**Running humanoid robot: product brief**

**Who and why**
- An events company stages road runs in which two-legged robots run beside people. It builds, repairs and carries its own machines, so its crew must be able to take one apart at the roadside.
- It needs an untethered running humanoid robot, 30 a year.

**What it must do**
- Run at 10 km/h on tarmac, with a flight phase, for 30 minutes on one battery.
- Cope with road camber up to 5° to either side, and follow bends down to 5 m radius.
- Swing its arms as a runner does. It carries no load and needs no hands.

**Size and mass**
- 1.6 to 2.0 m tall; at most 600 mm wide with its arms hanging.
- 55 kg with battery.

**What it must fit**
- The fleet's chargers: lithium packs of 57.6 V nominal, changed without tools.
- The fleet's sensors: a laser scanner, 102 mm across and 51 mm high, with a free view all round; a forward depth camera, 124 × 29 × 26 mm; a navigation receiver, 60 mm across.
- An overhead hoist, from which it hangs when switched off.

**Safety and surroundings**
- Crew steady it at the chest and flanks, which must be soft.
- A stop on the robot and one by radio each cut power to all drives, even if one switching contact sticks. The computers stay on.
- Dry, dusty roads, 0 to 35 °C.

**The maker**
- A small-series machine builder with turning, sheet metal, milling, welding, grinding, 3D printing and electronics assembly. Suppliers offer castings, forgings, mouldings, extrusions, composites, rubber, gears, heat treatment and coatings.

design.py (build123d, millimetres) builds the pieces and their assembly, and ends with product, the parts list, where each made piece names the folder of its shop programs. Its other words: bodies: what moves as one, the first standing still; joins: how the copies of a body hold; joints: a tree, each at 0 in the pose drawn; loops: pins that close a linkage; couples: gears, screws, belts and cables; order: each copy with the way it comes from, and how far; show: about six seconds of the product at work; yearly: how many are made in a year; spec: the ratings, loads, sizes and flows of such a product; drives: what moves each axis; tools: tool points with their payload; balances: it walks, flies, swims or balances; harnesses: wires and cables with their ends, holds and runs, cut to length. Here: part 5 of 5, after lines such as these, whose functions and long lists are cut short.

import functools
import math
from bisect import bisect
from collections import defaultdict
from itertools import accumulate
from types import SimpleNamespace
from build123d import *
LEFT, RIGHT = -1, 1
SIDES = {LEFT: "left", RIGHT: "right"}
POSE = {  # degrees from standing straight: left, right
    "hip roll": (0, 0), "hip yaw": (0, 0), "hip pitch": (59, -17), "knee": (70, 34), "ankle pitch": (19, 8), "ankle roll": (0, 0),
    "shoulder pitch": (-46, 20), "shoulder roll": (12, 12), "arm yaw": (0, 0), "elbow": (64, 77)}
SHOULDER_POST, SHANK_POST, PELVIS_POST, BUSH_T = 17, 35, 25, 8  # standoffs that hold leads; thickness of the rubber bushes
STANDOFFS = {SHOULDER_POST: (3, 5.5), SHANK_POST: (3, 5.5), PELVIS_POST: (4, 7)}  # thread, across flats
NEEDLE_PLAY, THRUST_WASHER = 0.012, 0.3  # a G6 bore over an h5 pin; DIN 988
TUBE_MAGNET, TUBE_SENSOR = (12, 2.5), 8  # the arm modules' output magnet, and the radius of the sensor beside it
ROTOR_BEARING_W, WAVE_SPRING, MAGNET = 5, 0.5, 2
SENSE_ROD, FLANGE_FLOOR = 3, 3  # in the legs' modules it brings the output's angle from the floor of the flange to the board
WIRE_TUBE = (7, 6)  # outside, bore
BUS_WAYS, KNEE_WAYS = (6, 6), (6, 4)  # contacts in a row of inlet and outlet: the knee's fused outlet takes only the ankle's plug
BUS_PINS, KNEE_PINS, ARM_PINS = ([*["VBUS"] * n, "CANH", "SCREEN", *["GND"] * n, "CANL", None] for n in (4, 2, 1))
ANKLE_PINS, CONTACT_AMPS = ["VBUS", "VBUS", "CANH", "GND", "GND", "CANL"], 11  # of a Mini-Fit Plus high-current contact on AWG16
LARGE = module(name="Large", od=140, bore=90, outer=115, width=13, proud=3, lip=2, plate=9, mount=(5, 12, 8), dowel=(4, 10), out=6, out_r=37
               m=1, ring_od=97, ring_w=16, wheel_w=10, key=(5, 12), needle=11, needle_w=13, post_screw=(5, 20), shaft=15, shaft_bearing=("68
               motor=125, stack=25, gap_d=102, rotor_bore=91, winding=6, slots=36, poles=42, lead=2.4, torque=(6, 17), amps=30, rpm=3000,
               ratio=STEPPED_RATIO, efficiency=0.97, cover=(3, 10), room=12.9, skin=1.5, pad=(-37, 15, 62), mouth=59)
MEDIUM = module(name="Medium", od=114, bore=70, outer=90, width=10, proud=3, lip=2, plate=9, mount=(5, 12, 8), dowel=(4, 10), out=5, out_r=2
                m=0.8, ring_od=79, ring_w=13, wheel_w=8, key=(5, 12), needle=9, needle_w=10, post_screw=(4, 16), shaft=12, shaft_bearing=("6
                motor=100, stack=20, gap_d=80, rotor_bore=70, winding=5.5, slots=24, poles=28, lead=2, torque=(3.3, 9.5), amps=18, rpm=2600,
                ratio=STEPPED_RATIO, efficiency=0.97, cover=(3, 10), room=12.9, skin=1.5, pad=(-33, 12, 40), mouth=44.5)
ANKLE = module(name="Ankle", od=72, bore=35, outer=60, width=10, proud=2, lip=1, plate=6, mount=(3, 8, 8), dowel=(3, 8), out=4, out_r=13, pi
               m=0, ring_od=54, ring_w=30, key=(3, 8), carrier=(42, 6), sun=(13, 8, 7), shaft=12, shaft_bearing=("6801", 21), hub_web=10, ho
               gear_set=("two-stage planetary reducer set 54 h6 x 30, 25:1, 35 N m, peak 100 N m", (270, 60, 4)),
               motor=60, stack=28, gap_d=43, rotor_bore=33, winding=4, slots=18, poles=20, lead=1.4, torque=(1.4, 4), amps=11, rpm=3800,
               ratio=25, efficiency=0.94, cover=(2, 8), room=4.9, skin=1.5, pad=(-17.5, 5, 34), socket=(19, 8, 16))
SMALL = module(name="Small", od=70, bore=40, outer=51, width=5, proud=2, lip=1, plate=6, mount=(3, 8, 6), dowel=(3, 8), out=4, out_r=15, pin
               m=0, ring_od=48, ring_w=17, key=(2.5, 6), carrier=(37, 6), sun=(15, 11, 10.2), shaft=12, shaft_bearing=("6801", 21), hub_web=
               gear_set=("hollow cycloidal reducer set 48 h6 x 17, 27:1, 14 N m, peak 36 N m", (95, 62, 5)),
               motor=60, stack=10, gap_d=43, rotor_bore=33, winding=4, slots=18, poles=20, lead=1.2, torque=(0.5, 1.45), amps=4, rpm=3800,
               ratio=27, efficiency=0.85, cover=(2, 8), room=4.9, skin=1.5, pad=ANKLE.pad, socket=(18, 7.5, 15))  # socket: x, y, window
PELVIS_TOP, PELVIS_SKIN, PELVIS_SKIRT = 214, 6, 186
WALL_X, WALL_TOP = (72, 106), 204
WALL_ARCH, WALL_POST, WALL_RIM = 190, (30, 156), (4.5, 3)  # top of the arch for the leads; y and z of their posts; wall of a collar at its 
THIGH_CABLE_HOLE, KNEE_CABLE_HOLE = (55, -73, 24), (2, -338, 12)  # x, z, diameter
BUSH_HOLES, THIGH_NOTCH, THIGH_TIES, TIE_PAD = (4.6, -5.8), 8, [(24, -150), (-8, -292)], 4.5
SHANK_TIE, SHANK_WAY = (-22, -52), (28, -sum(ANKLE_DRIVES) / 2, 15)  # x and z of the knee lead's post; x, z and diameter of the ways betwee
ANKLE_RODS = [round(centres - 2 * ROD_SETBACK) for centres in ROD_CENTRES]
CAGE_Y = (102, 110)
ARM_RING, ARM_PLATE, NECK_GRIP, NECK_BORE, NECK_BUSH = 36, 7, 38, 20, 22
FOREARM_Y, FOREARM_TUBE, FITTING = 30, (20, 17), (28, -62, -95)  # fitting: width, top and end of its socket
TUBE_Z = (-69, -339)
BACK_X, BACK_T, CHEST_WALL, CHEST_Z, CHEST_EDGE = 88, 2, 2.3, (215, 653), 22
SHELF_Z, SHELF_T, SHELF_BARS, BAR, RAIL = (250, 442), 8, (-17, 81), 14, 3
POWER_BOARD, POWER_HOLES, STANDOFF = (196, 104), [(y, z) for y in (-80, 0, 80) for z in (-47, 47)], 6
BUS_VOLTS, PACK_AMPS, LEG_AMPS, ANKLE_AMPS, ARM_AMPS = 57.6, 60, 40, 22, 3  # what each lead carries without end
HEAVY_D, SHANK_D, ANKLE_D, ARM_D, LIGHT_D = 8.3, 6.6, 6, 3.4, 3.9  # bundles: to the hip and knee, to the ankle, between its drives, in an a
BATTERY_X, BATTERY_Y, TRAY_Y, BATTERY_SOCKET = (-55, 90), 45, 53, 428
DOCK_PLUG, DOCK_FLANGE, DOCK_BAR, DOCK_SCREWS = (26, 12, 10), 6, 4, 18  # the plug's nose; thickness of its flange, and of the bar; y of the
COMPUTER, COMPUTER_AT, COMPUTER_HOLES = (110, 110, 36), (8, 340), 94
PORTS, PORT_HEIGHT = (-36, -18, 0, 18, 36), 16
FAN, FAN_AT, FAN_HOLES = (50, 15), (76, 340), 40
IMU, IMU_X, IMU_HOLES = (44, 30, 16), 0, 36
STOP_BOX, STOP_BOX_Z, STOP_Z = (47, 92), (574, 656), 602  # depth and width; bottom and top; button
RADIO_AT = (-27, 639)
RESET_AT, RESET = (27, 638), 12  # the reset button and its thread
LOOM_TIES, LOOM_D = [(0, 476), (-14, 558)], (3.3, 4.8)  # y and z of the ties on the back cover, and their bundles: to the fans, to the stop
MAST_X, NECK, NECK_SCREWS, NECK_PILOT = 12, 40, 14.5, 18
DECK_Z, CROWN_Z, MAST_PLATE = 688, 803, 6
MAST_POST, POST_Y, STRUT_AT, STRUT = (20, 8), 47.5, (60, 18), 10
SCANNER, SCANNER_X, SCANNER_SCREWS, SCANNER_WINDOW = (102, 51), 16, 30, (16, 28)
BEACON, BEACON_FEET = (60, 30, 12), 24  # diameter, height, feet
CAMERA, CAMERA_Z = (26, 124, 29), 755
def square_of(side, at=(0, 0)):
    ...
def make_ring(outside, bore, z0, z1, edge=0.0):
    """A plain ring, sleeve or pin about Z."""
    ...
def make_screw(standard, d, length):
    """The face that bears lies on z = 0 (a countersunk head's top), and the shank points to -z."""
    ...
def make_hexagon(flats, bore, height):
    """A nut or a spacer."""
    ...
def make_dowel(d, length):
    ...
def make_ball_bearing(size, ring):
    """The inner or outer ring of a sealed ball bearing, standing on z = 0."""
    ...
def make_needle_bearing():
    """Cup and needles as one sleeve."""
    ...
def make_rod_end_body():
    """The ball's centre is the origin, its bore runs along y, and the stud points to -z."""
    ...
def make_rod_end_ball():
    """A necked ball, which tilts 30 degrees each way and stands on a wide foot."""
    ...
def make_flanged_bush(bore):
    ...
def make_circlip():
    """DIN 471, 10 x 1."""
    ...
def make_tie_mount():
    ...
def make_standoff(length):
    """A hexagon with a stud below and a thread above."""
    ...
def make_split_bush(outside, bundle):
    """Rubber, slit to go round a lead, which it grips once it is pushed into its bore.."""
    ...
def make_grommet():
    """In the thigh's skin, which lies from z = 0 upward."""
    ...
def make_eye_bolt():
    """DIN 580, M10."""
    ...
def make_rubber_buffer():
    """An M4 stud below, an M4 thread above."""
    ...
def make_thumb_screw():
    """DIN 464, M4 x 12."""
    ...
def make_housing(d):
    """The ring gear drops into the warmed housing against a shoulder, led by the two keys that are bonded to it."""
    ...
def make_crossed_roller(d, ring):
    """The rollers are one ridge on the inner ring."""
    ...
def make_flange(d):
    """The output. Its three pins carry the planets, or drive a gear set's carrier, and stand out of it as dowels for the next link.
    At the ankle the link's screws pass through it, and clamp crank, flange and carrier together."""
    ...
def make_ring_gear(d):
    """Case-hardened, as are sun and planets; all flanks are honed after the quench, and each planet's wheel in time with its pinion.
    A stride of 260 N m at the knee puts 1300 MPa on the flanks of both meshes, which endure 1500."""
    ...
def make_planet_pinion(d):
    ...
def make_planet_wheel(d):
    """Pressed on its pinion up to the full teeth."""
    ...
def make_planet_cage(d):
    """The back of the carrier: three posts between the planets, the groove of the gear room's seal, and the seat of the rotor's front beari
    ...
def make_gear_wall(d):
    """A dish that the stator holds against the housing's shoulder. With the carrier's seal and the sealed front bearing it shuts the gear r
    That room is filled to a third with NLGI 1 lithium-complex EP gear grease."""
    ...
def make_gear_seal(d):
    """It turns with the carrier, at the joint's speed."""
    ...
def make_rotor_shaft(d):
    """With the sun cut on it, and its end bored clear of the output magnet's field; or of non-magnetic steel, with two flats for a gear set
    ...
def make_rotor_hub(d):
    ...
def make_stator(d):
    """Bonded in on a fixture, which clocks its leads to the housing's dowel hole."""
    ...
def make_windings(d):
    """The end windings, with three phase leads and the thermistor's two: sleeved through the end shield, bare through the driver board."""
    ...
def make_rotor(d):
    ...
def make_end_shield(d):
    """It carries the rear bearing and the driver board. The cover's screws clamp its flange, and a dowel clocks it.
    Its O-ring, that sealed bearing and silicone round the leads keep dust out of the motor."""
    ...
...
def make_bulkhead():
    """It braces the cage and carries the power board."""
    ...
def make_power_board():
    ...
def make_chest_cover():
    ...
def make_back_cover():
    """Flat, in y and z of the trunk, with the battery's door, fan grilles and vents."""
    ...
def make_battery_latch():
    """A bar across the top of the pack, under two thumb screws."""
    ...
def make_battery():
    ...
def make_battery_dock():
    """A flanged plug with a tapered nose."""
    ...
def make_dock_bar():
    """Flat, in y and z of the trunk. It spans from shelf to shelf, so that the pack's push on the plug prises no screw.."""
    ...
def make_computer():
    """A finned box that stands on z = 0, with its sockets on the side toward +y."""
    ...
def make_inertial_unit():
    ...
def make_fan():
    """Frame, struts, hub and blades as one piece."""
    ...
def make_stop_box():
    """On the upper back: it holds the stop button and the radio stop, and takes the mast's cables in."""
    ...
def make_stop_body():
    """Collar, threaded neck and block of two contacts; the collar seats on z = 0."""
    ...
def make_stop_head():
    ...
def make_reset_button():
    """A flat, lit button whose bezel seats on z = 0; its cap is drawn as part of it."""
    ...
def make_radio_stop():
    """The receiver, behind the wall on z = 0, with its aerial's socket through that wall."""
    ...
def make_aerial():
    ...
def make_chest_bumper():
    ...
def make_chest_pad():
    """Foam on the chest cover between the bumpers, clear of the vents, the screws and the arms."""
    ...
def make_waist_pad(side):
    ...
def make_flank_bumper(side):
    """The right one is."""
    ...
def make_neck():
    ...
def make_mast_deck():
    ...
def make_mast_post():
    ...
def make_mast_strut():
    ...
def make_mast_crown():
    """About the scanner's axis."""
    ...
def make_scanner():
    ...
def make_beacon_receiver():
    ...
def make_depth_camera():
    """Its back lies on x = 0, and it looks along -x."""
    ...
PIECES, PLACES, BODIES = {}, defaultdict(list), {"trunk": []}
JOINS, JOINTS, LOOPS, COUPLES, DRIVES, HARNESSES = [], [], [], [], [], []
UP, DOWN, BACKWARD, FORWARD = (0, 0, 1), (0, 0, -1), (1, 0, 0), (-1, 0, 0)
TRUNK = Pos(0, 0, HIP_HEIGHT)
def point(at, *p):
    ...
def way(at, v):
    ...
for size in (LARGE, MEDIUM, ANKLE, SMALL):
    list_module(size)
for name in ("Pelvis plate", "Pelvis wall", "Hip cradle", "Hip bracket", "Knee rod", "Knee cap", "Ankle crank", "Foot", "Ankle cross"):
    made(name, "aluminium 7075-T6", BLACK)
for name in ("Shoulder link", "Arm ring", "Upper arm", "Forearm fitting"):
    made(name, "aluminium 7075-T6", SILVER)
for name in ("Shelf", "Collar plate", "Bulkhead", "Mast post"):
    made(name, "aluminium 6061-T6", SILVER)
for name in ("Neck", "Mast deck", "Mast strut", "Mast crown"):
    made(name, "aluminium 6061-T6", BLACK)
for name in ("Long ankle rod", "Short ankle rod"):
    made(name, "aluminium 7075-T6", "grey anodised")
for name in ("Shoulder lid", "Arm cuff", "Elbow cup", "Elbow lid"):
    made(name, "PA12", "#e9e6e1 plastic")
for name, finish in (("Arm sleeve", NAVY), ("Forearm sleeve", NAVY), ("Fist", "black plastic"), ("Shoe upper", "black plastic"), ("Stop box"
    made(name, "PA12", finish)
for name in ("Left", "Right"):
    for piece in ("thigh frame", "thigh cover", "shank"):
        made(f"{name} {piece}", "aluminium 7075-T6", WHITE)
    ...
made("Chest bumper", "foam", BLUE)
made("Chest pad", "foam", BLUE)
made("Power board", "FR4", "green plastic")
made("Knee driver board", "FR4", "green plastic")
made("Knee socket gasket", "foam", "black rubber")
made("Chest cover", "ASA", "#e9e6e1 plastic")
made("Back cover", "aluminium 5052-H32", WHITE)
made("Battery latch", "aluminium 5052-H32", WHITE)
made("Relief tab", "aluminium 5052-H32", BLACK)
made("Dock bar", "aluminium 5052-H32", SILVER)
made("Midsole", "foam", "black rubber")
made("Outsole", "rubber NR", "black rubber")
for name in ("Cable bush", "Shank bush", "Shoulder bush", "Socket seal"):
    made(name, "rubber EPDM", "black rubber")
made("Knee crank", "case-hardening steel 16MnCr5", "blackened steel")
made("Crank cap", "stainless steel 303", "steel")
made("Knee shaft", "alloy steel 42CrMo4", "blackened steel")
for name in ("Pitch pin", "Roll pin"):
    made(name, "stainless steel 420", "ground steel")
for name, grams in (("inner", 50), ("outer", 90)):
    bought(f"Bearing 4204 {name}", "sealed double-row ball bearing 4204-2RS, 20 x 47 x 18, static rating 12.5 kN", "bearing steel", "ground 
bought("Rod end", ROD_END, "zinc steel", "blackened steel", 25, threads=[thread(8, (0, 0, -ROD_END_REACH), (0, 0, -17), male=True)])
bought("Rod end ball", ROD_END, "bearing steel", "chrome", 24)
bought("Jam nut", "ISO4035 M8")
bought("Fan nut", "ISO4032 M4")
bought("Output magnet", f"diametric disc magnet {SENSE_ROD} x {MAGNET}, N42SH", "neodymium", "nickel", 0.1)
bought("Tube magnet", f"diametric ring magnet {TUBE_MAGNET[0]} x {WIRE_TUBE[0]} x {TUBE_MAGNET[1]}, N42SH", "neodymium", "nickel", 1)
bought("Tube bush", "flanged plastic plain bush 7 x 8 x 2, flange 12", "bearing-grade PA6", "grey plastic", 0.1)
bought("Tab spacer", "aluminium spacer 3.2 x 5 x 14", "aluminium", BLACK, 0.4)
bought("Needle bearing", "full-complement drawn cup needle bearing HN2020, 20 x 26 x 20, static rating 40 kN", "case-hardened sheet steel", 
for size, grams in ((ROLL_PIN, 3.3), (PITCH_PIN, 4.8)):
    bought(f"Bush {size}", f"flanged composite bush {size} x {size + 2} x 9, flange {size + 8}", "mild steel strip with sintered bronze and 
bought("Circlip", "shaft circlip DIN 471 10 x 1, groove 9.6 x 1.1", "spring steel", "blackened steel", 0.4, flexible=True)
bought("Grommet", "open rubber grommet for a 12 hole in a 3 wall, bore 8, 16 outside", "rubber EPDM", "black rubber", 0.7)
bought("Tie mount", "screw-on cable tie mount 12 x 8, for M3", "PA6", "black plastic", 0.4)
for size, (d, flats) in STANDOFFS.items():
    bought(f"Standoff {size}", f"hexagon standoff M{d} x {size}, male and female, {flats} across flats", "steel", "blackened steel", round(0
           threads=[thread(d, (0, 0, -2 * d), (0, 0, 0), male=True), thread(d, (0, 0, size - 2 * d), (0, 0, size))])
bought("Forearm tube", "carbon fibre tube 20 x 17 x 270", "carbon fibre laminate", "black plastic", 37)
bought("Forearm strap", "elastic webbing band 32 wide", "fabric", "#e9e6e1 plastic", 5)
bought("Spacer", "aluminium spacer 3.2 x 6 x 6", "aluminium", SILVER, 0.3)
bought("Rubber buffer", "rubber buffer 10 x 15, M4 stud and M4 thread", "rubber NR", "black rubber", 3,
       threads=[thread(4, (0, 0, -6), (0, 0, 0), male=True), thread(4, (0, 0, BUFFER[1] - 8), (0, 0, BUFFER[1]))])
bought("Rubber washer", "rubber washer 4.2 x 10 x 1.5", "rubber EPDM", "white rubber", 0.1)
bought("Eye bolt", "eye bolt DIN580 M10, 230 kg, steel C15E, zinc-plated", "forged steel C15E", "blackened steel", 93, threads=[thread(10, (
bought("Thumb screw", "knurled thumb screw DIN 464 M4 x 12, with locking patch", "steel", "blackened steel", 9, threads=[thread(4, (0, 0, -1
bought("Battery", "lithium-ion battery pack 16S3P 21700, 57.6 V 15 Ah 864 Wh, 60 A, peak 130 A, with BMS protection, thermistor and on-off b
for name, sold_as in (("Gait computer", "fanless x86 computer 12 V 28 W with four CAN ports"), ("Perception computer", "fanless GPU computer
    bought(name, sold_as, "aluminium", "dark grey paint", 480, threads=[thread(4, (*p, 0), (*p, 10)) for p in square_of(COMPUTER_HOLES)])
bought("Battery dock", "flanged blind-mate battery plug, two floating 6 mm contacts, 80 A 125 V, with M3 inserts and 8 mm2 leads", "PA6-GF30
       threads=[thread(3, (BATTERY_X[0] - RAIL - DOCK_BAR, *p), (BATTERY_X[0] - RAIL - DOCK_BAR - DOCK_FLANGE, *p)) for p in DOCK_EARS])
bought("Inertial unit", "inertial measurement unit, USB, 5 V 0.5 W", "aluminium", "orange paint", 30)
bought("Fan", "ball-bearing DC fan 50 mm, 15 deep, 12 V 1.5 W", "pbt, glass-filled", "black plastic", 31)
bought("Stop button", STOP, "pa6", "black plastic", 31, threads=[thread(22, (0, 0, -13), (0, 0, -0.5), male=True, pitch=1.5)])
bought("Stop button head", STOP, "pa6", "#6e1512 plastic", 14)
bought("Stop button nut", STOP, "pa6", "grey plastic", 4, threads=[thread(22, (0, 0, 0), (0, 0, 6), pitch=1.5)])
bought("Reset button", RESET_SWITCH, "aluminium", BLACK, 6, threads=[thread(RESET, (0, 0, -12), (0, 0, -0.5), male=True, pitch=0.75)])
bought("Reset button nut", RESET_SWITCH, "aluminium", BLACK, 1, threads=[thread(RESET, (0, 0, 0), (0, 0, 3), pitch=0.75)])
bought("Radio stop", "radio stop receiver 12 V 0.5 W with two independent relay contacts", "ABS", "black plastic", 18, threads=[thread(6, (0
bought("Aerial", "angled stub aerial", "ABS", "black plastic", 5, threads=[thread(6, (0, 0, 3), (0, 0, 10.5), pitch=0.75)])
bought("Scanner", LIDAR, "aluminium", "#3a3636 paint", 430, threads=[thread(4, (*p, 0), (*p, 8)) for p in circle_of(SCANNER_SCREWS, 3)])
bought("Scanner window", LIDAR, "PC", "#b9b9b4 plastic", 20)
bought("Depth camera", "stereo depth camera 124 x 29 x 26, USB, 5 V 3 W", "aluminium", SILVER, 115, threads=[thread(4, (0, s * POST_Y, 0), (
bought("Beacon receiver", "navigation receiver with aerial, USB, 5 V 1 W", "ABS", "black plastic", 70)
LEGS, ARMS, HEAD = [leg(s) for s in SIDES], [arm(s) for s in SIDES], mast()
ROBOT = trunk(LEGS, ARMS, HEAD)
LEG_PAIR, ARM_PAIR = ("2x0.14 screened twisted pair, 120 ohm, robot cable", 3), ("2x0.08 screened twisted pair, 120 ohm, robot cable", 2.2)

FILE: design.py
HEAVY, TO_ANKLE, ANKLE_LINK, LIGHT = ("AWG16 PTFE flex", LEG_AMPS, LEG_PAIR), ("AWG16 PTFE flex", ANKLE_AMPS, LEG_PAIR), ("AWG18 PTFE flex", ANKLE_AMPS / 2, LEG_PAIR), ("AWG22 PTFE flex", ARM_AMPS, ARM_PAIR)
CUT_LENGTHS = {  # free lengths between a harness's plugs and holds
    "leg feed": (85, 275, 175), "hip roll lead": (65, 150, 95), "hip yaw lead": (105, 220, 34), "hip loop": (34, 350, 97), "knee lead": (85, 145, 155, 205, 41), "ankle lead": (122, 138),
    "arm feed": (170,), "shoulder lead": (103, 135, 100), "arm yaw lead": (145, 180), "elbow lead": (170,), "Battery lead": (160,), "computer supply": (135, 55), "CAN lead": (130, 55),
    "Computer link": (340,), "Inertial lead": (270,), "Fan loom": (170, 185, 185), "Stop loom": (175, 65, 100, 115),
    "Scanner lead": (140, 375), "Camera lead": (38.3, 485), "Beacon lead": (53, 365)}


def harness(name, route, cover=None, branches=(), **more):
    """A route is an end, points and holds, and an end; a branch begins at a hold of the route."""
    sheet, names = {"name": name, "ends": {}, "holds": {}, "runs": []}, {}
    lengths = iter(CUT_LENGTHS.get(name) or CUT_LENGTHS.get(name.partition(" ")[2], ()))
    for stations in (route, *branches):
        via = []
        for k, item in enumerate(stations):
            if isinstance(item, dict):
                kind = "holds" if "along" in item else "ends"
                label = names.setdefault(id(item), "abcdef"[len(sheet[kind])] if kind == "ends" else f"h{len(sheet[kind]) + 1}")
                sheet[kind][label] = item
                via += [label] if k == len(stations) - 1 else [label, next(lengths, 0)]
            else:
                via.append(item)
        sheet["runs"].append({"via": via, "cover": cover} if cover else via)
    HARNESSES.append({**sheet, **more})


def bus(lead, first, second=None, limb="", rail="VBUS"):
    """The wires and the CAN pair from end a to end b, whose sockets have the pins first and second. On the power board the nets carry the limb's number."""
    size, amps, (pair, d) = lead
    pins = lambda net: list(zip(*([str(k) for k, its in enumerate(socket, 1) if its == net] for socket in (first, second or first))))
    source = {"VBUS": f"{rail}{limb}", "CANH": f"CANH{limb}", "CANL": f"CANL{limb}", "GND": "GND", "SCREEN": "GND" if limb else "SCREEN"}
    named = lambda net: net if source[net] == net else f"{source[net]}>{net}"
    return dict(wires=[[named(net), f"a.{a}", f"b.{b}", f"{size} {colour}", amps / len(pins(net))] for net, colour in (("VBUS", "red"), ("GND", "black")) for a, b in pins(net)],
                cables=[{"kind": pair, "d": d, "from": "a", "to": "b",
                         "cores": [[named(net), a, b, colour, 0.05] for net, colour in (("CANH", "yellow"), ("CANL", "green"), ("SCREEN", "screen")) for a, b in pins(net)]}])


def sockets(unit, at, toward, **more):
    """A module's two bus sockets: first the one that lies further toward a direction of the frame at. Where they are alike, they are wired alike."""
    first = Vector(way(unit.at, (0, -1, 0))).dot(Vector(way(at, toward))) > 0
    return [{"board": unit.board, "ref": ref, "out": way(unit.at, (1, 0, 0) if unit.d.m else DOWN), "keyed": "label", **more} for ref in ("J1", "J2")[::1 if first else -1]]


def power_socket(ref, **more):
    return {"board": ROBOT.board, "ref": ref, "keyed": "label", **more}


def plug(copy, by, at, out, row, **more):
    return {"on": copy, "by": by, "at": point(TRUNK, *at), "out": list(out), "row": list(row), **more}


def port(side, k, by):
    return plug(ROBOT.computers[side], by, (COMPUTER_AT[0] + PORTS[k], side * (CAGE_Y[0] - PORT_HEIGHT), COMPUTER_AT[1] + COMPUTER[1] / 2), UP, BACKWARD)


def tie(copy, at, along=DOWN):
    return {"tie": copy, "at": point(TRUNK, *at), "along": list(along)}


def led(at, side, *points):
    return [point(at, x, side * y, z) for x, y, z in points]


def wire_leg(limb):
    s, Side, hip, thigh, shank = limb.side, SIDES[limb.side].title(), limb.hip_at, limb.thigh_at, limb.shank_at
    roll, yaw, pitch, knee, upper, lower = (sockets(unit, at, toward, amps=CONTACT_AMPS)
                                            for unit, at, toward in zip(limb.units, (hip, hip, hip, thigh, shank, shank), (UP, BACKWARD, UP, BACKWARD, UP, UP)))
    knee.sort(key=lambda end: end["ref"])  # J2 is the smaller, fused one
    through = lambda u: {"by": limb.bush, "at": point(limb.bush_at, u, 0, BUSH_T / 2), "along": way(thigh, (0, s if u > 0 else -s, 0))}
    harness(f"{Side} leg feed", [power_socket("J2" if s == LEFT else "J3", amps=CONTACT_AMPS), *led(TRUNK, s, (20, 62, 476), (42, 62, 468)), ROBOT.shelf_ties[s](HEAVY_D),
                                 *led(TRUNK, s, (46, 56, 380), (28, 56, 290), (14, 59, 250), (24, 46, 226)), ROBOT.ties[s](HEAVY_D),
                                 *led(TRUNK, s, (92, 37, 225), (132, 26, 210), (157, 22, 178), (160, 32, 157)), roll[0]], "braid", **bus(HEAVY, BUS_PINS, limb=1 + (s == RIGHT)), after="@cage")
    under_post = tie(ROBOT.posts[s], (WALL_X[1] + PELVIS_POST - 5, s * WALL_POST[0], WALL_POST[1] - (STANDOFFS[PELVIS_POST][1] + HEAVY_D) / 2 - 0.2), FORWARD)
    harness(f"{Side} hip roll lead", [roll[1], *led(TRUNK, s, (156, 30, 134)), under_post, *led(TRUNK, s, (100, 28, 138), (72, 31, 112), (48, 36, 108)), limb.cradle_ties[0](HEAVY_D),
                                      *led(TRUNK, s, (12, 27, 148), (14, 30, 172)), yaw[0]], "braid", **bus(HEAVY, BUS_PINS))
    harness(f"{Side} hip yaw lead", [yaw[1], *led(TRUNK, s, (-15, 28, 168), (-17, 28, 136)), limb.cradle_ties[1](HEAVY_D),
                                     *led(hip, s, (20, -76, 68), (75, -80, 50), (122, -72, 40), (132, -56, 22)), limb.tab_ties[0], pitch[0]], "braid", **bus(HEAVY, BUS_PINS))
    swing = POSE["hip pitch"][s == RIGHT]
    slack = 160 - swing * 0.6  # the loop stands further out as the leg swings back
    loop = [point(hip * Rot(0, f * (40 + swing), 0), r, s * y, 0) for f, r, y in ((0.16, 128, -48), (0.35, slack, -38), (0.65, slack, -5), (0.95, 112, 24))]
    harness(f"{Side} hip loop", [pitch[1], limb.tab_ties[1], *loop, through(BUSH_HOLES[0]), *led(thigh, s, (62, 102, -68)), {**knee[0], "fitted_in_place": True}],
            "braid", **bus(HEAVY, BUS_PINS))
    bend, (hole_x, hole_z, _) = POSE["knee"][s == RIGHT], KNEE_CABLE_HOLE
    later = lambda station: {**station, "after": limb.bush}  # the lead is tied into the thigh's cover on the bench, and its ends hang free until the leg is on
    harness(f"{Side} knee lead", [later(knee[1]), *led(thigh, s, (48, 102, -76)), later(through(BUSH_HOLES[1])), *led(thigh, s, (50, 25, -77), (47, 2, -83), (38, -6, -96), (30, -17, -120)),
                                  limb.ties[0](SHANK_D), limb.ties[1](SHANK_D), *led(thigh, s, (hole_x, -19, hole_z + 16), (hole_x, -30, hole_z), (hole_x, -50, hole_z - 14)),
                                  point(shank * Rot(0, bend / 2, 0), bend / 5 - 12, -s * (60 + bend / 4), 0), later(limb.shank_tie(SHANK_D)),
                                  later({**upper[0], "fitted_in_place": True})], "braid", **bus(TO_ANKLE, KNEE_PINS, ANKLE_PINS, rail="VANKLE"), after=limb.grommet)
    harness(f"{Side} ankle lead", [upper[1], *led(shank, s, (-21, -56, -101), (-24, -60, -112), (-28, -46, -126)), limb.shank_grip,
                                   *led(shank, s, (-28, 86, -127), (-24, 101, -141), (-21, 97, -152)), {**lower[0], "fitted_in_place": True}], "braid", **bus(ANKLE_LINK, ANKLE_PINS))


def wire_arm(limb):
    """Two loose wires and the CAN pair run along each axis through the modules' tubes, and get their housings after threading."""
    s, Side, shoulder, bracket, link, upper = limb.side, SIDES[limb.side].title(), limb.shoulder_at, limb.bracket_at, limb.link_at, limb.upper_at
    pitch, roll, yaw, elbow = (sockets(unit, at, toward, fitted_in_place=True) for unit, at, toward in zip(limb.units, (shoulder, bracket, upper, upper), (DOWN, UP, BACKWARD, FORWARD)))
    for end in yaw:
        end["after"] = f"@{limb.units[2].name} drive"
    harness(f"{Side} arm feed", [power_socket("J4" if s == LEFT else "J5"), *led(TRUNK, s, (4, 78, 500), (10, 44, 550), (10, 22, 580), (10, 26, 597)), pitch[0]], "braid",
            **bus(LIGHT, ARM_PINS, limb=3 + (s == RIGHT)), after=ROBOT.chest)
    abreast = {**ROBOT.collar_tie, "at": point(Pos(ROBOT.collar_tie["at"]), s * ARM_D / 2, 0, 0), "along": [0, s, 0]}  # both arms' leads are tied in the middle, and twist from there
    harness(f"{Side} shoulder lead", [pitch[1], *led(shoulder, s, (23, -182, 9 + 2 * s), (23, -196, 9), (12, -207, 5), (1, -198, 1)), abreast, *led(shoulder, s, (0, -134, 0), (0, -82, 0)), limb.grip,
                                      *led(bracket, s, (-10, -39, 3), (-28, -39, 7), (-44, -30, 8)), roll[0]], **bus(LIGHT, ARM_PINS), after=limb.hung)
    harness(f"{Side} arm yaw lead", [roll[1], *led(bracket, s, (-45, -9, -4), (-36, 0, 0), (-22, 0, 0), (32, 0, 0)), *led(link, s, (44, 0, -2), (51, 0, -12)), limb.tie(ARM_D),
                                     *led(link, s, (46, 0, -45), (36, 0, -46.5), (12, 0, -46.5), (2, 0, -49), (0, 0, -58)), *led(upper, s, (0, 0, -112), (0, 0, -125), (4, -9, -135)), yaw[0]],
            **bus(LIGHT, ARM_PINS), after=limb.hung)
    harness(f"{Side} elbow lead", [yaw[1], *led(upper, s, (-7, -17, -190), (-5, -21, -225), (-6, -34, -236), (-7, -45, -248)), elbow[0]], **bus(LIGHT, ARM_PINS), after=limb.joined)


def wire_trunk():
    path, ready = lambda *points: led(TRUNK, 1, *points), lambda kind, d, amps: [{"kind": kind, "d": d, "from": "a", "to": "b", "amps": amps}]
    inside = dict(after=ROBOT.chest)
    dock = plug(ROBOT.dock, "lead", (BATTERY_X[0] - RAIL - DOCK_BAR - DOCK_FLANGE - 8, 0, BATTERY_SOCKET + DOCK_PLUG[1] / 2), UP, (0, 1, 0), pitch=10)
    harness("Battery lead", [dock, *path((-72, 0, 451), (-52, 0, 455.5), (0, 0, 456), (20, 0, 468)), power_socket("J1", out=list(BACKWARD), amps=76, mm2=16)],
            wires=[["GND", "a.1", "b.1", "8 mm2 silicone black", PACK_AMPS], ["VBAT", "a.2", "b.2", "8 mm2 silicone red", PACK_AMPS]], after="@dock")
    for s, ref, rail in ((LEFT, "J7", "+12V"), (RIGHT, "J8", "+24V")):
        harness(f"{SIDES[s].title()} computer supply", [power_socket(ref), *led(TRUNK, s, (2, 54, 512), (2, 90, 500), (-26, 95, 476)), ROBOT.side_ties[s][0](LIGHT_D), port(s, 0, "Micro-Fit 2x1")], "twisted",
                wires=[[rail, "a.1", "b.1", "AWG20 silicone orange", 2.4], ["GND", "a.2", "b.2", "AWG20 silicone black", 2.4]], **inside)
    harness("CAN lead", [power_socket("J6"), *path((0, -68, 524), (22, -80, 508), (8, -92, 480)), ROBOT.side_ties[LEFT][1](LIGHT_D), port(LEFT, 1, "Micro-Fit 2x4")], "twisted",
            wires=[[f"CAN{'HL'[k % 2]}{k // 2 + 1}", f"a.{k + 1}", f"b.{k + 1}", f"AWG26 silicone {('yellow', 'green')[k % 2]}", 0.05] for k in range(8)], **inside)
    harness("Computer link", [port(LEFT, 3, "RJ45"), *path((30, -86, 470), (44, -60, 500), (44, 50, 500), (14, 84, 475), (-2, 86, 442)), port(RIGHT, 1, "RJ45")], cables=ready("Cat6", 3.8, 0.1), **inside)
    harness("Inertial lead", [plug(ROBOT.imu, "USB-C", (IMU_X, -IMU[1] / 2, PELVIS_TOP + 9), (0, -1, 0), BACKWARD), *path((0, -56, 236), (0, -57, 300), (4, -56, 400), (8, -68, 434)),
                              port(LEFT, 2, "USB-C")], cables=ready("USB cable", 3, 0.1), after="@pelvis plate")
    fan_tie, stop_tie = (tie(ROBOT.back, (BACK_X - d / 2 - 0.2, y, z), along) for (y, z), d, along in zip(LOOM_TIES, LOOM_D, (DOWN, UP)))
    to_fan = lambda s: [*led(TRUNK, s, (74, 60, 462), (68, 78, 440), (80, 76, 390)), plug(ROBOT.fans[s], "lead", (BACK_X - 8, s * FAN_AT[0], FAN_AT[1] + FAN[0] / 2), UP, (0, 1, 0))]
    thin = lambda *wires: [[net, start, end, f"AWG26 silicone {colour}", 0.5] for net, start, end, colour in wires]
    harness("Fan loom", [power_socket("J9"), *path((0, 16, 558), (56, 8, 545), (82, 0, 506)), fan_tie, *to_fan(LEFT)], "sleeve", [[fan_tie, *to_fan(RIGHT)]],
            wires=thin(("+12VB", "a.1", "b.1", "orange"), ("GND", "a.2", "b.2", "black"), ("+12VB", "a.3", "c.1", "orange"), ("GND", "a.4", "c.2", "black")), after="@back cover")
    wall = BACK_X + BACK_T + STOP_BOX[0]
    terminals = lambda x, at, side: {"pins": {str(k): point(TRUNK, x, *p) for k, p in enumerate(square_of(side, at), 1)}}
    harness("Stop loom", [power_socket("J10"), *path((-5, -20, 556), (26, -16, 524), (62, -14, 508), (82, -14, 532)), stop_tie, *path((78, -8, 582), (74, -3, 596)),
                          plug(ROBOT.button, "ferrule", (wall - 44, 0, STOP_Z), FORWARD, (0, 1, 0), **terminals(wall - 44, (0, STOP_Z), 9))], "sleeve",
            [[stop_tie, *path((80, -18, 590), (84, -24, 614), (96, -25, 624)), plug(ROBOT.radio, "lead", (wall - 29, *RADIO_AT), FORWARD, (0, 1, 0))],
             [stop_tie, *path((82, 8, 584), (86, 24, 608), (98, 26, 622)), plug(ROBOT.reset, "lead", (wall - 22, *RESET_AT), FORWARD, (0, 1, 0))]],
            wires=thin(("+12VS", "a.1", "b.1", "orange"), ("CHAIN_A", "b.2", "c.1", "white"), ("RUN_A", "c.2", "a.3", "red"), ("GND", "a.2", "b.3", "black"), ("CHAIN_B", "b.4", "c.3", "grey"),
                       ("RUN_B", "c.4", "a.4", "blue"), ("+12VS", "a.5", "c.5", "orange"), ("GND", "a.6", "c.6", "black"),
                       ("START", "d.1", "a.7", "green"), ("GND", "a.8", "d.2", "black"), ("CHARGE", "a.9", "d.3", "brown"), ("READY", "a.10", "d.4", "yellow")), after="@back cover")
    down = lambda y, k: path((102, y, 652), (97, 1.4 * y + 4, 628), (78, 2 * y + 10, 620), (56, 40 + 2 * y, 570), (COMPUTER_AT[0] + PORTS[k] + 6, 84, 490))
    harness("Scanner lead", [plug(HEAD.scanner, "lead", (SCANNER_X + SCANNER[0] / 2 + 8, 0, CROWN_Z + MAST_PLATE + 8), BACKWARD, (0, 1, 0)), *path((102, 2, 810), (102, 8, 775), (72, 17, 748)),
                             tie(HEAD.struts[1], (STRUT_AT[0] + 7.2, STRUT_AT[1], 722)), *path((80, 12, 680)), *down(6, 2), port(RIGHT, 2, "RJ45")], cables=ready("Cat6", 3.8, 0.3), after="@mast")
    harness("Camera lead", [plug(HEAD.camera, "USB-C", (MAST_X - MAST_POST[0] / 2, -10, CAMERA_Z), BACKWARD, (0, 1, 0)),
                            {"by": "tape", "on": HEAD.struts[0], "at": point(TRUNK, STRUT_AT[0], 7.5 - STRUT_AT[1], 752), "along": list(BACKWARD)},
                            *path((111, -4, 747), (151, 0, 707), (122, 0, 670)), *down(0, 3), port(RIGHT, 3, "USB-C")], cables=ready("USB cable", 4.5, 0.6), after="@mast")
    harness("Beacon lead", [plug(HEAD.beacon, "lead", (MAST_X + BEACON[0] / 2, 0, 733), BACKWARD, (0, 1, 0)), *path((62, -4, 730)), tie(HEAD.struts[0], (STRUT_AT[0] + 6.8, -STRUT_AT[1], 706)),
                            *path((78, -12, 676)), *down(-6, 4), port(RIGHT, 4, "USB-C")], cables=ready("USB cable", 3, 0.2), after="@mast")


for one in LEGS:
    wire_leg(one)
for one in ARMS:
    wire_arm(one)
wire_trunk()


def stride(leading, turn=0):
    """The move to a stride with that side's leg in front; turn also works the roll and yaw axes."""
    angles = lambda kind, s: POSE[kind][s != leading] + turn * SWAY.get(kind, 0)
    return {f"{SIDES[s]} {kind}": angles(kind, s) - POSE[kind][s == RIGHT] for kind in POSE for s in SIDES}


def passing(standing):
    """The move to mid-stance on that side's leg, with the other knee folded."""
    return {f"{SIDES[s]} {kind}": MID_STANCE.get(kind, POSE[kind])[s != standing] - POSE[kind][s == RIGHT] for kind in POSE for s in SIDES}


SWAY = {"hip roll": 8, "hip yaw": 15, "ankle roll": -8, "shoulder roll": 30, "arm yaw": 25}
MID_STANCE = {"hip pitch": (28, 35), "knee": (54, 110), "ankle pitch": (26, -15), "shoulder pitch": (-13, -13), "shoulder roll": (16, 16), "elbow": (80, 80)}


def copies(piece, shape):
    return [at * shape for at in PLACES[piece]]


if __name__ == "__main__":
    assembly = Compound(children=[
        *copies("Aerial", make_aerial()),  # Aerial
        *copies("Ankle O-ring", make_o_ring(ANKLE)),  # Ankle O-ring
        *copies("Ankle cover", make_drive_cover(ANKLE)),  # Ankle cover
        *copies("Ankle crank", make_ankle_crank()),  # Ankle crank
        *copies("Ankle cross", make_ankle_cross()),  # Ankle cross
        *copies("Ankle driver board", make_driver_board(ANKLE)),  # Ankle driver board
        *copies("Ankle end shield", make_end_shield(ANKLE)),  # Ankle end shield
        *copies("Ankle flange", make_flange(ANKLE)),  # Ankle flange
        *copies("Ankle gear set carrier", make_gear_set_carrier(ANKLE)),  # Ankle gear set carrier
        *copies("Ankle gear set case", make_gear_set_case(ANKLE)),  # Ankle gear set case
        *copies("Ankle gear set input", make_gear_set_input(ANKLE)),  # Ankle gear set input
        *copies("Ankle gear spacer", make_gear_spacer(ANKLE)),  # Ankle gear spacer
        *copies("Ankle housing", make_housing(ANKLE)),  # Ankle housing
        *copies("Ankle roller inner", make_crossed_roller(ANKLE, "inner")),  # Ankle roller inner
        *copies("Ankle roller outer", make_crossed_roller(ANKLE, "outer")),  # Ankle roller outer
        *copies("Ankle rotor", make_rotor(ANKLE)),  # Ankle rotor
        *copies("Ankle rotor hub", make_rotor_hub(ANKLE)),  # Ankle rotor hub
        *copies("Ankle rotor shaft", make_rotor_shaft(ANKLE)),  # Ankle rotor shaft
        *copies("Ankle sense rod", make_sense_rod(ANKLE)),  # Ankle sense rod
        *copies("Ankle stator", make_stator(ANKLE)),  # Ankle stator
        *copies("Ankle windings", make_windings(ANKLE)),  # Ankle windings
        *copies("Arm cuff", make_arm_cuff()),  # Arm cuff
        *copies("Arm ring", make_arm_ring()),  # Arm ring
        *copies("Arm sleeve", make_arm_sleeve()),  # Arm sleeve
        *copies("Back cover", make_back_cover()),  # Back cover
        *copies("Battery", make_battery()),  # Battery
        *copies("Battery dock", make_battery_dock()),  # Battery dock
        *copies("Battery latch", make_battery_latch()),  # Battery latch
        *copies("Beacon receiver", make_beacon_receiver()),  # Beacon receiver
        *copies("Bearing 4204 inner", make_ball_bearing("4204", "inner")),  # Bearing 4204 inner
        *copies("Bearing 4204 outer", make_ball_bearing("4204", "outer")),  # Bearing 4204 outer
        *copies("Bearing 6801 inner", make_ball_bearing("6801", "inner")),  # Bearing 6801 inner
        *copies("Bearing 6801 outer", make_ball_bearing("6801", "outer")),  # Bearing 6801 outer
        *copies("Bearing 6802 inner", make_ball_bearing("6802", "inner")),  # Bearing 6802 inner
        *copies("Bearing 6802 outer", make_ball_bearing("6802", "outer")),  # Bearing 6802 outer
        *copies("Bulkhead", make_bulkhead()),  # Bulkhead
        *copies("Bush 10", make_flanged_bush(10)),  # Bush 10
        *copies("Bush 15", make_flanged_bush(15)),  # Bush 15
        *copies("Cable bush", make_cable_bush()),  # Cable bush
        *copies("Chest bumper", make_chest_bumper()),  # Chest bumper
        *copies("Chest cover", make_chest_cover()),  # Chest cover
        *copies("Chest pad", make_chest_pad()),  # Chest pad
        *copies("Circlip", make_circlip()),  # Circlip
        *copies("Collar plate", make_collar_plate()),  # Collar plate
        *copies("Crank cap", make_crank_cap()),  # Crank cap
        *copies("Depth camera", make_depth_camera()),  # Depth camera
        *copies("Dock bar", make_dock_bar()),  # Dock bar
        *copies("Elbow cup", make_elbow_cup()),  # Elbow cup
        *copies("Elbow lid", make_elbow_lid()),  # Elbow lid
        *copies("Encoder ring 12", make_encoder_ring(12)),  # Encoder ring 12
        *copies("Encoder ring 15", make_encoder_ring(15)),  # Encoder ring 15
        *copies("Eye bolt", make_eye_bolt()),  # Eye bolt
        *copies("Fan", make_fan()),  # Fan
        *copies("Fan nut", make_hexagon(7, 4, 3.2)),  # Fan nut
        *copies("Fist", make_fist()),  # Fist
        *copies("Foot", make_foot()),  # Foot
        *copies("Forearm fitting", make_forearm_fitting()),  # Forearm fitting
        *copies("Forearm sleeve", make_forearm_sleeve()),  # Forearm sleeve
        *copies("Forearm strap", make_forearm_strap()),  # Forearm strap
        *copies("Forearm tube", make_ring(*FOREARM_TUBE, *TUBE_Z[::-1])),  # Forearm tube
        *copies("Gait computer", make_computer()),  # Gait computer
        *copies("Grommet", make_grommet()),  # Grommet
        *copies("Hip bracket", make_hip_bracket()),  # Hip bracket
        *copies("Hip cradle", make_hip_cradle()),  # Hip cradle
        *copies("Inertial unit", make_inertial_unit()),  # Inertial unit
        *copies("Jam nut", make_hexagon(13, 8, 4)),  # Jam nut
        *copies("Knee cap", make_knee_cap()),  # Knee cap
        *copies("Knee crank", make_knee_crank()),  # Knee crank
        *copies("Knee driver board", make_driver_board(LARGE, KNEE_WAYS)),  # Knee driver board
        *copies("Knee rod", make_knee_rod()),  # Knee rod
        *copies("Knee shaft", make_knee_shaft()),  # Knee shaft
        *copies("Knee socket gasket", make_socket_gasket(LARGE, KNEE_WAYS)),  # Knee socket gasket
        *copies("Large O-ring", make_o_ring(LARGE)),  # Large O-ring
        *copies("Large cover", make_drive_cover(LARGE)),  # Large cover
        *copies("Large driver board", make_driver_board(LARGE)),  # Large driver board
        *copies("Large end shield", make_end_shield(LARGE)),  # Large end shield
        *copies("Large flange", make_flange(LARGE)),  # Large flange
        *copies("Large gear seal", make_gear_seal(LARGE)),  # Large gear seal
        *copies("Large gear wall", make_gear_wall(LARGE)),  # Large gear wall
        *copies("Large housing", make_housing(LARGE)),  # Large housing
        *copies("Large needle cage", make_needle_cage(LARGE)),  # Large needle cage
        *copies("Large planet cage", make_planet_cage(LARGE)),  # Large planet cage
        *copies("Large planet pinion", make_planet_pinion(LARGE)),  # Large planet pinion
        *copies("Large planet wheel", make_planet_wheel(LARGE)),  # Large planet wheel
        *copies("Large ring gear", make_ring_gear(LARGE)),  # Large ring gear
        *copies("Large roller inner", make_crossed_roller(LARGE, "inner")),  # Large roller inner
        *copies("Large roller outer", make_crossed_roller(LARGE, "outer")),  # Large roller outer
        *copies("Large rotor", make_rotor(LARGE)),  # Large rotor
        *copies("Large rotor hub", make_rotor_hub(LARGE)),  # Large rotor hub
        *copies("Large rotor shaft", make_rotor_shaft(LARGE)),  # Large rotor shaft
        *copies("Large sense rod", make_sense_rod(LARGE)),  # Large sense rod
        *copies("Large socket gasket", make_socket_gasket(LARGE)),  # Large socket gasket
        *copies("Large stator", make_stator(LARGE)),  # Large stator
        *copies("Large thermal pad", make_thermal_pad(LARGE)),  # Large thermal pad
        *copies("Large thrust washer", make_ring(LARGE.pin + 6, LARGE.pin + 0.1, 0, THRUST_WASHER)),  # Large thrust washer
        *copies("Large windings", make_windings(LARGE)),  # Large windings
        *copies("Left flank bumper", make_flank_bumper(LEFT)),  # Left flank bumper
        *copies("Left shank", make_shank(LEFT)),  # Left shank
        *copies("Left shoulder bracket", make_shoulder_bracket(LEFT)),  # Left shoulder bracket
        *copies("Left shoulder cap", make_shoulder_cap(LEFT)),  # Left shoulder cap
        *copies("Left side plate", make_side_plate(LEFT)),  # Left side plate
        *copies("Left thigh cover", make_thigh_cover(LEFT)),  # Left thigh cover
        *copies("Left thigh frame", make_thigh_frame(LEFT)),  # Left thigh frame
        *copies("Left waist pad", make_waist_pad(LEFT)),  # Left waist pad
        *copies("Long ankle rod", make_ankle_rod(ANKLE_RODS[0])),  # Long ankle rod
        *copies("Mast crown", make_mast_crown()),  # Mast crown
        *copies("Mast deck", make_mast_deck()),  # Mast deck
        *copies("Mast post", make_mast_post()),  # Mast post
        *copies("Mast strut", make_mast_strut()),  # Mast strut
        *copies("Medium O-ring", make_o_ring(MEDIUM)),  # Medium O-ring
        *copies("Medium cover", make_drive_cover(MEDIUM)),  # Medium cover
        *copies("Medium driver board", make_driver_board(MEDIUM)),  # Medium driver board
        *copies("Medium end shield", make_end_shield(MEDIUM)),  # Medium end shield
        *copies("Medium flange", make_flange(MEDIUM)),  # Medium flange
        *copies("Medium gear seal", make_gear_seal(MEDIUM)),  # Medium gear seal
        *copies("Medium gear wall", make_gear_wall(MEDIUM)),  # Medium gear wall
        *copies("Medium housing", make_housing(MEDIUM)),  # Medium housing
        *copies("Medium needle cage", make_needle_cage(MEDIUM)),  # Medium needle cage
        *copies("Medium planet cage", make_planet_cage(MEDIUM)),  # Medium planet cage
        *copies("Medium planet pinion", make_planet_pinion(MEDIUM)),  # Medium planet pinion
        *copies("Medium planet wheel", make_planet_wheel(MEDIUM)),  # Medium planet wheel
        *copies("Medium ring gear", make_ring_gear(MEDIUM)),  # Medium ring gear
        *copies("Medium roller inner", make_crossed_roller(MEDIUM, "inner")),  # Medium roller inner
        *copies("Medium roller outer", make_crossed_roller(MEDIUM, "outer")),  # Medium roller outer
        *copies("Medium rotor", make_rotor(MEDIUM)),  # Medium rotor
        *copies("Medium rotor hub", make_rotor_hub(MEDIUM)),  # Medium rotor hub
        *copies("Medium rotor shaft", make_rotor_shaft(MEDIUM)),  # Medium rotor shaft
        *copies("Medium sense rod", make_sense_rod(MEDIUM)),  # Medium sense rod
        *copies("Medium socket gasket", make_socket_gasket(MEDIUM)),  # Medium socket gasket
        *copies("Medium stator", make_stator(MEDIUM)),  # Medium stator
        *copies("Medium thermal pad", make_thermal_pad(MEDIUM)),  # Medium thermal pad
        *copies("Medium thrust washer", make_ring(MEDIUM.pin + 6, MEDIUM.pin + 0.1, 0, THRUST_WASHER)),  # Medium thrust washer
        *copies("Medium windings", make_windings(MEDIUM)),  # Medium windings
        *copies("Midsole", make_midsole()),  # Midsole
        *copies("Neck", make_neck()),  # Neck
        *copies("Needle bearing", make_needle_bearing()),  # Needle bearing
        *copies("Output magnet", make_ring(SENSE_ROD, 0, 0, MAGNET)),  # Output magnet
        *copies("Outsole", make_outsole()),  # Outsole
        *copies("Pelvis plate", make_pelvis_plate()),  # Pelvis plate
        *copies("Pelvis wall", make_pelvis_wall()),  # Pelvis wall
        *copies("Perception computer", make_computer()),  # Perception computer
        *copies("Pitch pin", make_pitch_pin()),  # Pitch pin
        *copies("Power board", make_power_board()),  # Power board
        *copies("Radio stop", make_radio_stop()),  # Radio stop
        *copies("Relief tab", make_relief_tab()),  # Relief tab
        *copies("Reset button", make_reset_button()),  # Reset button
        *copies("Reset button nut", make_ring(RESET + 4, RESET, 0, 3, 0.3)),  # Reset button nut
        *copies("Right flank bumper", make_flank_bumper(RIGHT)),  # Right flank bumper
        *copies("Right shank", make_shank(RIGHT)),  # Right shank
        *copies("Right shoulder bracket", make_shoulder_bracket(RIGHT)),  # Right shoulder bracket
        *copies("Right shoulder cap", make_shoulder_cap(RIGHT)),  # Right shoulder cap
        *copies("Right side plate", make_side_plate(RIGHT)),  # Right side plate
        *copies("Right thigh cover", make_thigh_cover(RIGHT)),  # Right thigh cover
        *copies("Right thigh frame", make_thigh_frame(RIGHT)),  # Right thigh frame
        *copies("Right waist pad", make_waist_pad(RIGHT)),  # Right waist pad
        *copies("Rod end", make_rod_end_body()),  # Rod end
        *copies("Rod end ball", make_rod_end_ball()),  # Rod end ball
        *copies("Roll pin", make_roll_pin()),  # Roll pin

        *copies("Rubber buffer", make_rubber_buffer()),  # Rubber buffer
        *copies("Rubber washer", make_ring(10, 4.2, 0, 1.5)),  # Rubber washer
        *copies("Scanner", make_scanner()),  # Scanner
        *copies("Scanner window", make_ring(SCANNER[0] - 2, SCANNER[0] - 8, *SCANNER_WINDOW)),  # Scanner window
        *copies("Shank bush", make_split_bush(SHANK_WAY[2], ANKLE_D)),  # Shank bush
        *copies("Shelf", make_shelf()),  # Shelf
        *copies("Shoe upper", make_shoe_upper()),  # Shoe upper
        *copies("Short ankle rod", make_ankle_rod(ANKLE_RODS[1])),  # Short ankle rod
        *copies("Shoulder bush", make_split_bush(NECK_BORE, ARM_D)),  # Shoulder bush
        *copies("Shoulder lid", make_shoulder_lid()),  # Shoulder lid
        *copies("Shoulder link", make_shoulder_link()),  # Shoulder link
        *copies("Small O-ring", make_o_ring(SMALL)),  # Small O-ring
        *copies("Small cover", make_drive_cover(SMALL)),  # Small cover
        *copies("Small driver board", make_driver_board(SMALL)),  # Small driver board
        *copies("Small end shield", make_end_shield(SMALL)),  # Small end shield
        *copies("Small flange", make_flange(SMALL)),  # Small flange
        *copies("Small gear set carrier", make_gear_set_carrier(SMALL)),  # Small gear set carrier
        *copies("Small gear set case", make_gear_set_case(SMALL)),  # Small gear set case
        *copies("Small gear set input", make_gear_set_input(SMALL)),  # Small gear set input
        *copies("Small gear spacer", make_gear_spacer(SMALL)),  # Small gear spacer
        *copies("Small housing", make_housing(SMALL)),  # Small housing
        *copies("Small roller inner", make_crossed_roller(SMALL, "inner")),  # Small roller inner
        *copies("Small roller outer", make_crossed_roller(SMALL, "outer")),  # Small roller outer
        *copies("Small rotor", make_rotor(SMALL)),  # Small rotor
        *copies("Small rotor hub", make_rotor_hub(SMALL)),  # Small rotor hub
        *copies("Small rotor shaft", make_rotor_shaft(SMALL)),  # Small rotor shaft
        *copies("Small stator", make_stator(SMALL)),  # Small stator
        *copies("Small thermal pad", make_thermal_pad(SMALL)),  # Small thermal pad
        *copies("Small windings", make_windings(SMALL)),  # Small windings
        *copies("Socket seal", make_socket_seal()),  # Socket seal
        *copies("Spacer", make_ring(6, 3.2, 0, STANDOFF)),  # Spacer
        *copies("Standoff 17", make_standoff(SHOULDER_POST)),  # Standoff 17
        *copies("Standoff 35", make_standoff(SHANK_POST)),  # Standoff 35
        *copies("Standoff 25", make_standoff(PELVIS_POST)),  # Standoff 25
        *copies("Stop box", make_stop_box()),  # Stop box
        *copies("Stop button", make_stop_body()),  # Stop button
        *copies("Stop button head", make_stop_head()),  # Stop button head
        *copies("Stop button nut", make_ring(29, 22, 0, 6, 0.5)),  # Stop button nut
        *copies("Tab spacer", make_ring(5, 3.2, 0, LARGE.heads - LARGE.end)),  # Tab spacer
        *copies("Tie mount", make_tie_mount()),  # Tie mount
        *copies("Tube bush", make_tube_bush()),  # Tube bush
        *copies("Tube magnet", make_ring(TUBE_MAGNET[0], WIRE_TUBE[0] + 0.1, 0, TUBE_MAGNET[1])),  # Tube magnet
        *copies("Upper arm", make_upper_arm()),  # Upper arm
        *copies("Wave spring 21", make_wave_spring(21)),  # Wave spring 21
        *copies("Wave spring 24", make_wave_spring(24)),  # Wave spring 24
        *copies("Wire tube", make_wire_tube()),  # Wire tube
        *copies("Button screw M3x10", make_screw("ISO7380", 3, 10)),  # Button screw M3x10
        *copies("Button screw M3x6", make_screw("ISO7380", 3, 6)),  # Button screw M3x6
        *copies("Button screw M3x8", make_screw("ISO7380", 3, 8)),  # Button screw M3x8
        *copies("Button screw M4x10", make_screw("ISO7380", 4, 10)),  # Button screw M4x10
        *copies("Button screw M4x16", make_screw("ISO7380", 4, 16)),  # Button screw M4x16
        *copies("Button screw M4x25", make_screw("ISO7380", 4, 25)),  # Button screw M4x25
        *copies("Button screw M4x40", make_screw("ISO7380", 4, 40)),  # Button screw M4x40
        *copies("Button screw M8x35", make_screw("ISO7380", 8, 35)),  # Button screw M8x35
        *copies("Cap screw M2x6", make_screw("ISO4762", 2, 6)),  # Cap screw M2x6
        *copies("Cap screw M2x8", make_screw("ISO4762", 2, 8)),  # Cap screw M2x8
        *copies("Cap screw M3x10", make_screw("ISO4762", 3, 10)),  # Cap screw M3x10
        *copies("Cap screw M3x14", make_screw("ISO4762", 3, 14)),  # Cap screw M3x14
        *copies("Cap screw M3x25", make_screw("ISO4762", 3, 25)),  # Cap screw M3x25
        *copies("Cap screw M3x8", make_screw("ISO4762", 3, 8)),  # Cap screw M3x8
        *copies("Cap screw M4x12", make_screw("ISO4762", 4, 12)),  # Cap screw M4x12
        *copies("Cap screw M4x16", make_screw("ISO4762", 4, 16)),  # Cap screw M4x16
        *copies("Cap screw M4x20", make_screw("ISO4762", 4, 20)),  # Cap screw M4x20
        *copies("Cap screw M4x25", make_screw("ISO4762", 4, 25)),  # Cap screw M4x25
        *copies("Cap screw M4x45", make_screw("ISO4762", 4, 45)),  # Cap screw M4x45
        *copies("Cap screw M5x12", make_screw("ISO4762", 5, 12)),  # Cap screw M5x12
        *copies("Cap screw M5x16", make_screw("ISO4762", 5, 16)),  # Cap screw M5x16
        *copies("Cap screw M5x20", make_screw("ISO4762", 5, 20)),  # Cap screw M5x20
        *copies("Cap screw M5x25", make_screw("ISO4762", 5, 25)),  # Cap screw M5x25
        *copies("Cap screw M6x16", make_screw("ISO4762", 6, 16)),  # Cap screw M6x16
        *copies("Cap screw M8x35", make_screw("ISO4762", 8, 35)),  # Cap screw M8x35
        *copies("Dowel 2.5x6", make_dowel(2.5, 6)),  # Dowel 2.5x6
        *copies("Dowel 20x40", make_dowel(20, 40)),  # Dowel 20x40
        *copies("Dowel 3x16", make_dowel(3, 16)),  # Dowel 3x16
        *copies("Dowel 3x8", make_dowel(3, 8)),  # Dowel 3x8
        *copies("Dowel 4x10", make_dowel(4, 10)),  # Dowel 4x10
        *copies("Dowel 5x12", make_dowel(5, 12)),  # Dowel 5x12
        *copies("Dowel 5x24", make_dowel(5, 24)),  # Dowel 5x24
        *copies("Dowel 6x50", make_dowel(6, 50)),  # Dowel 6x50
        *copies("Dowel 8x60", make_dowel(8, 60)),  # Dowel 8x60
        *copies("Sunk screw M4x16", make_screw("ISO10642", 4, 16)),  # Sunk screw M4x16
        *copies("Sunk screw M5x20", make_screw("ISO10642", 5, 20)),  # Sunk screw M5x20
        *copies("Sunk screw M6x16", make_screw("ISO10642", 6, 16)),  # Sunk screw M6x16
        *copies("Sunk screw M6x20", make_screw("ISO10642", 6, 20)),  # Sunk screw M6x20
        *copies("Sunk screw M8x20", make_screw("ISO10642", 8, 20)),  # Sunk screw M8x20
        *copies("Tapping screw 2.9x9.5", make_screw("TAPPING", 2.9, 9.5)),  # Tapping screw 2.9x9.5
        *copies("Thumb screw", make_thumb_screw()),  # Thumb screw
    ])

product = {
    "name": "Running humanoid robot",
    "yearly": 30,
    "pieces": {name: PIECES[name] for name in PLACES},
    "bodies": BODIES,
    "joins": JOINS,
    "joints": JOINTS,
    "loops": LOOPS,
    "couples": COUPLES,
    "drives": DRIVES,
    "tools": [limb.tool for limb in ARMS],  # the arms only swing: they have no hands and carry nothing
    "balances": True,
    "harnesses": HARNESSES,
    "order": ROBOT.order,
    "show": [{"move": move, "seconds": 0.6} for turn in (0, 1) for move in (passing(LEFT), stride(RIGHT, turn), passing(RIGHT), stride(LEFT, turn))] + [{"move": stride(LEFT), "seconds": 0.8}],
    "spec": {"grams": 55000, "volts": 57.6},
}
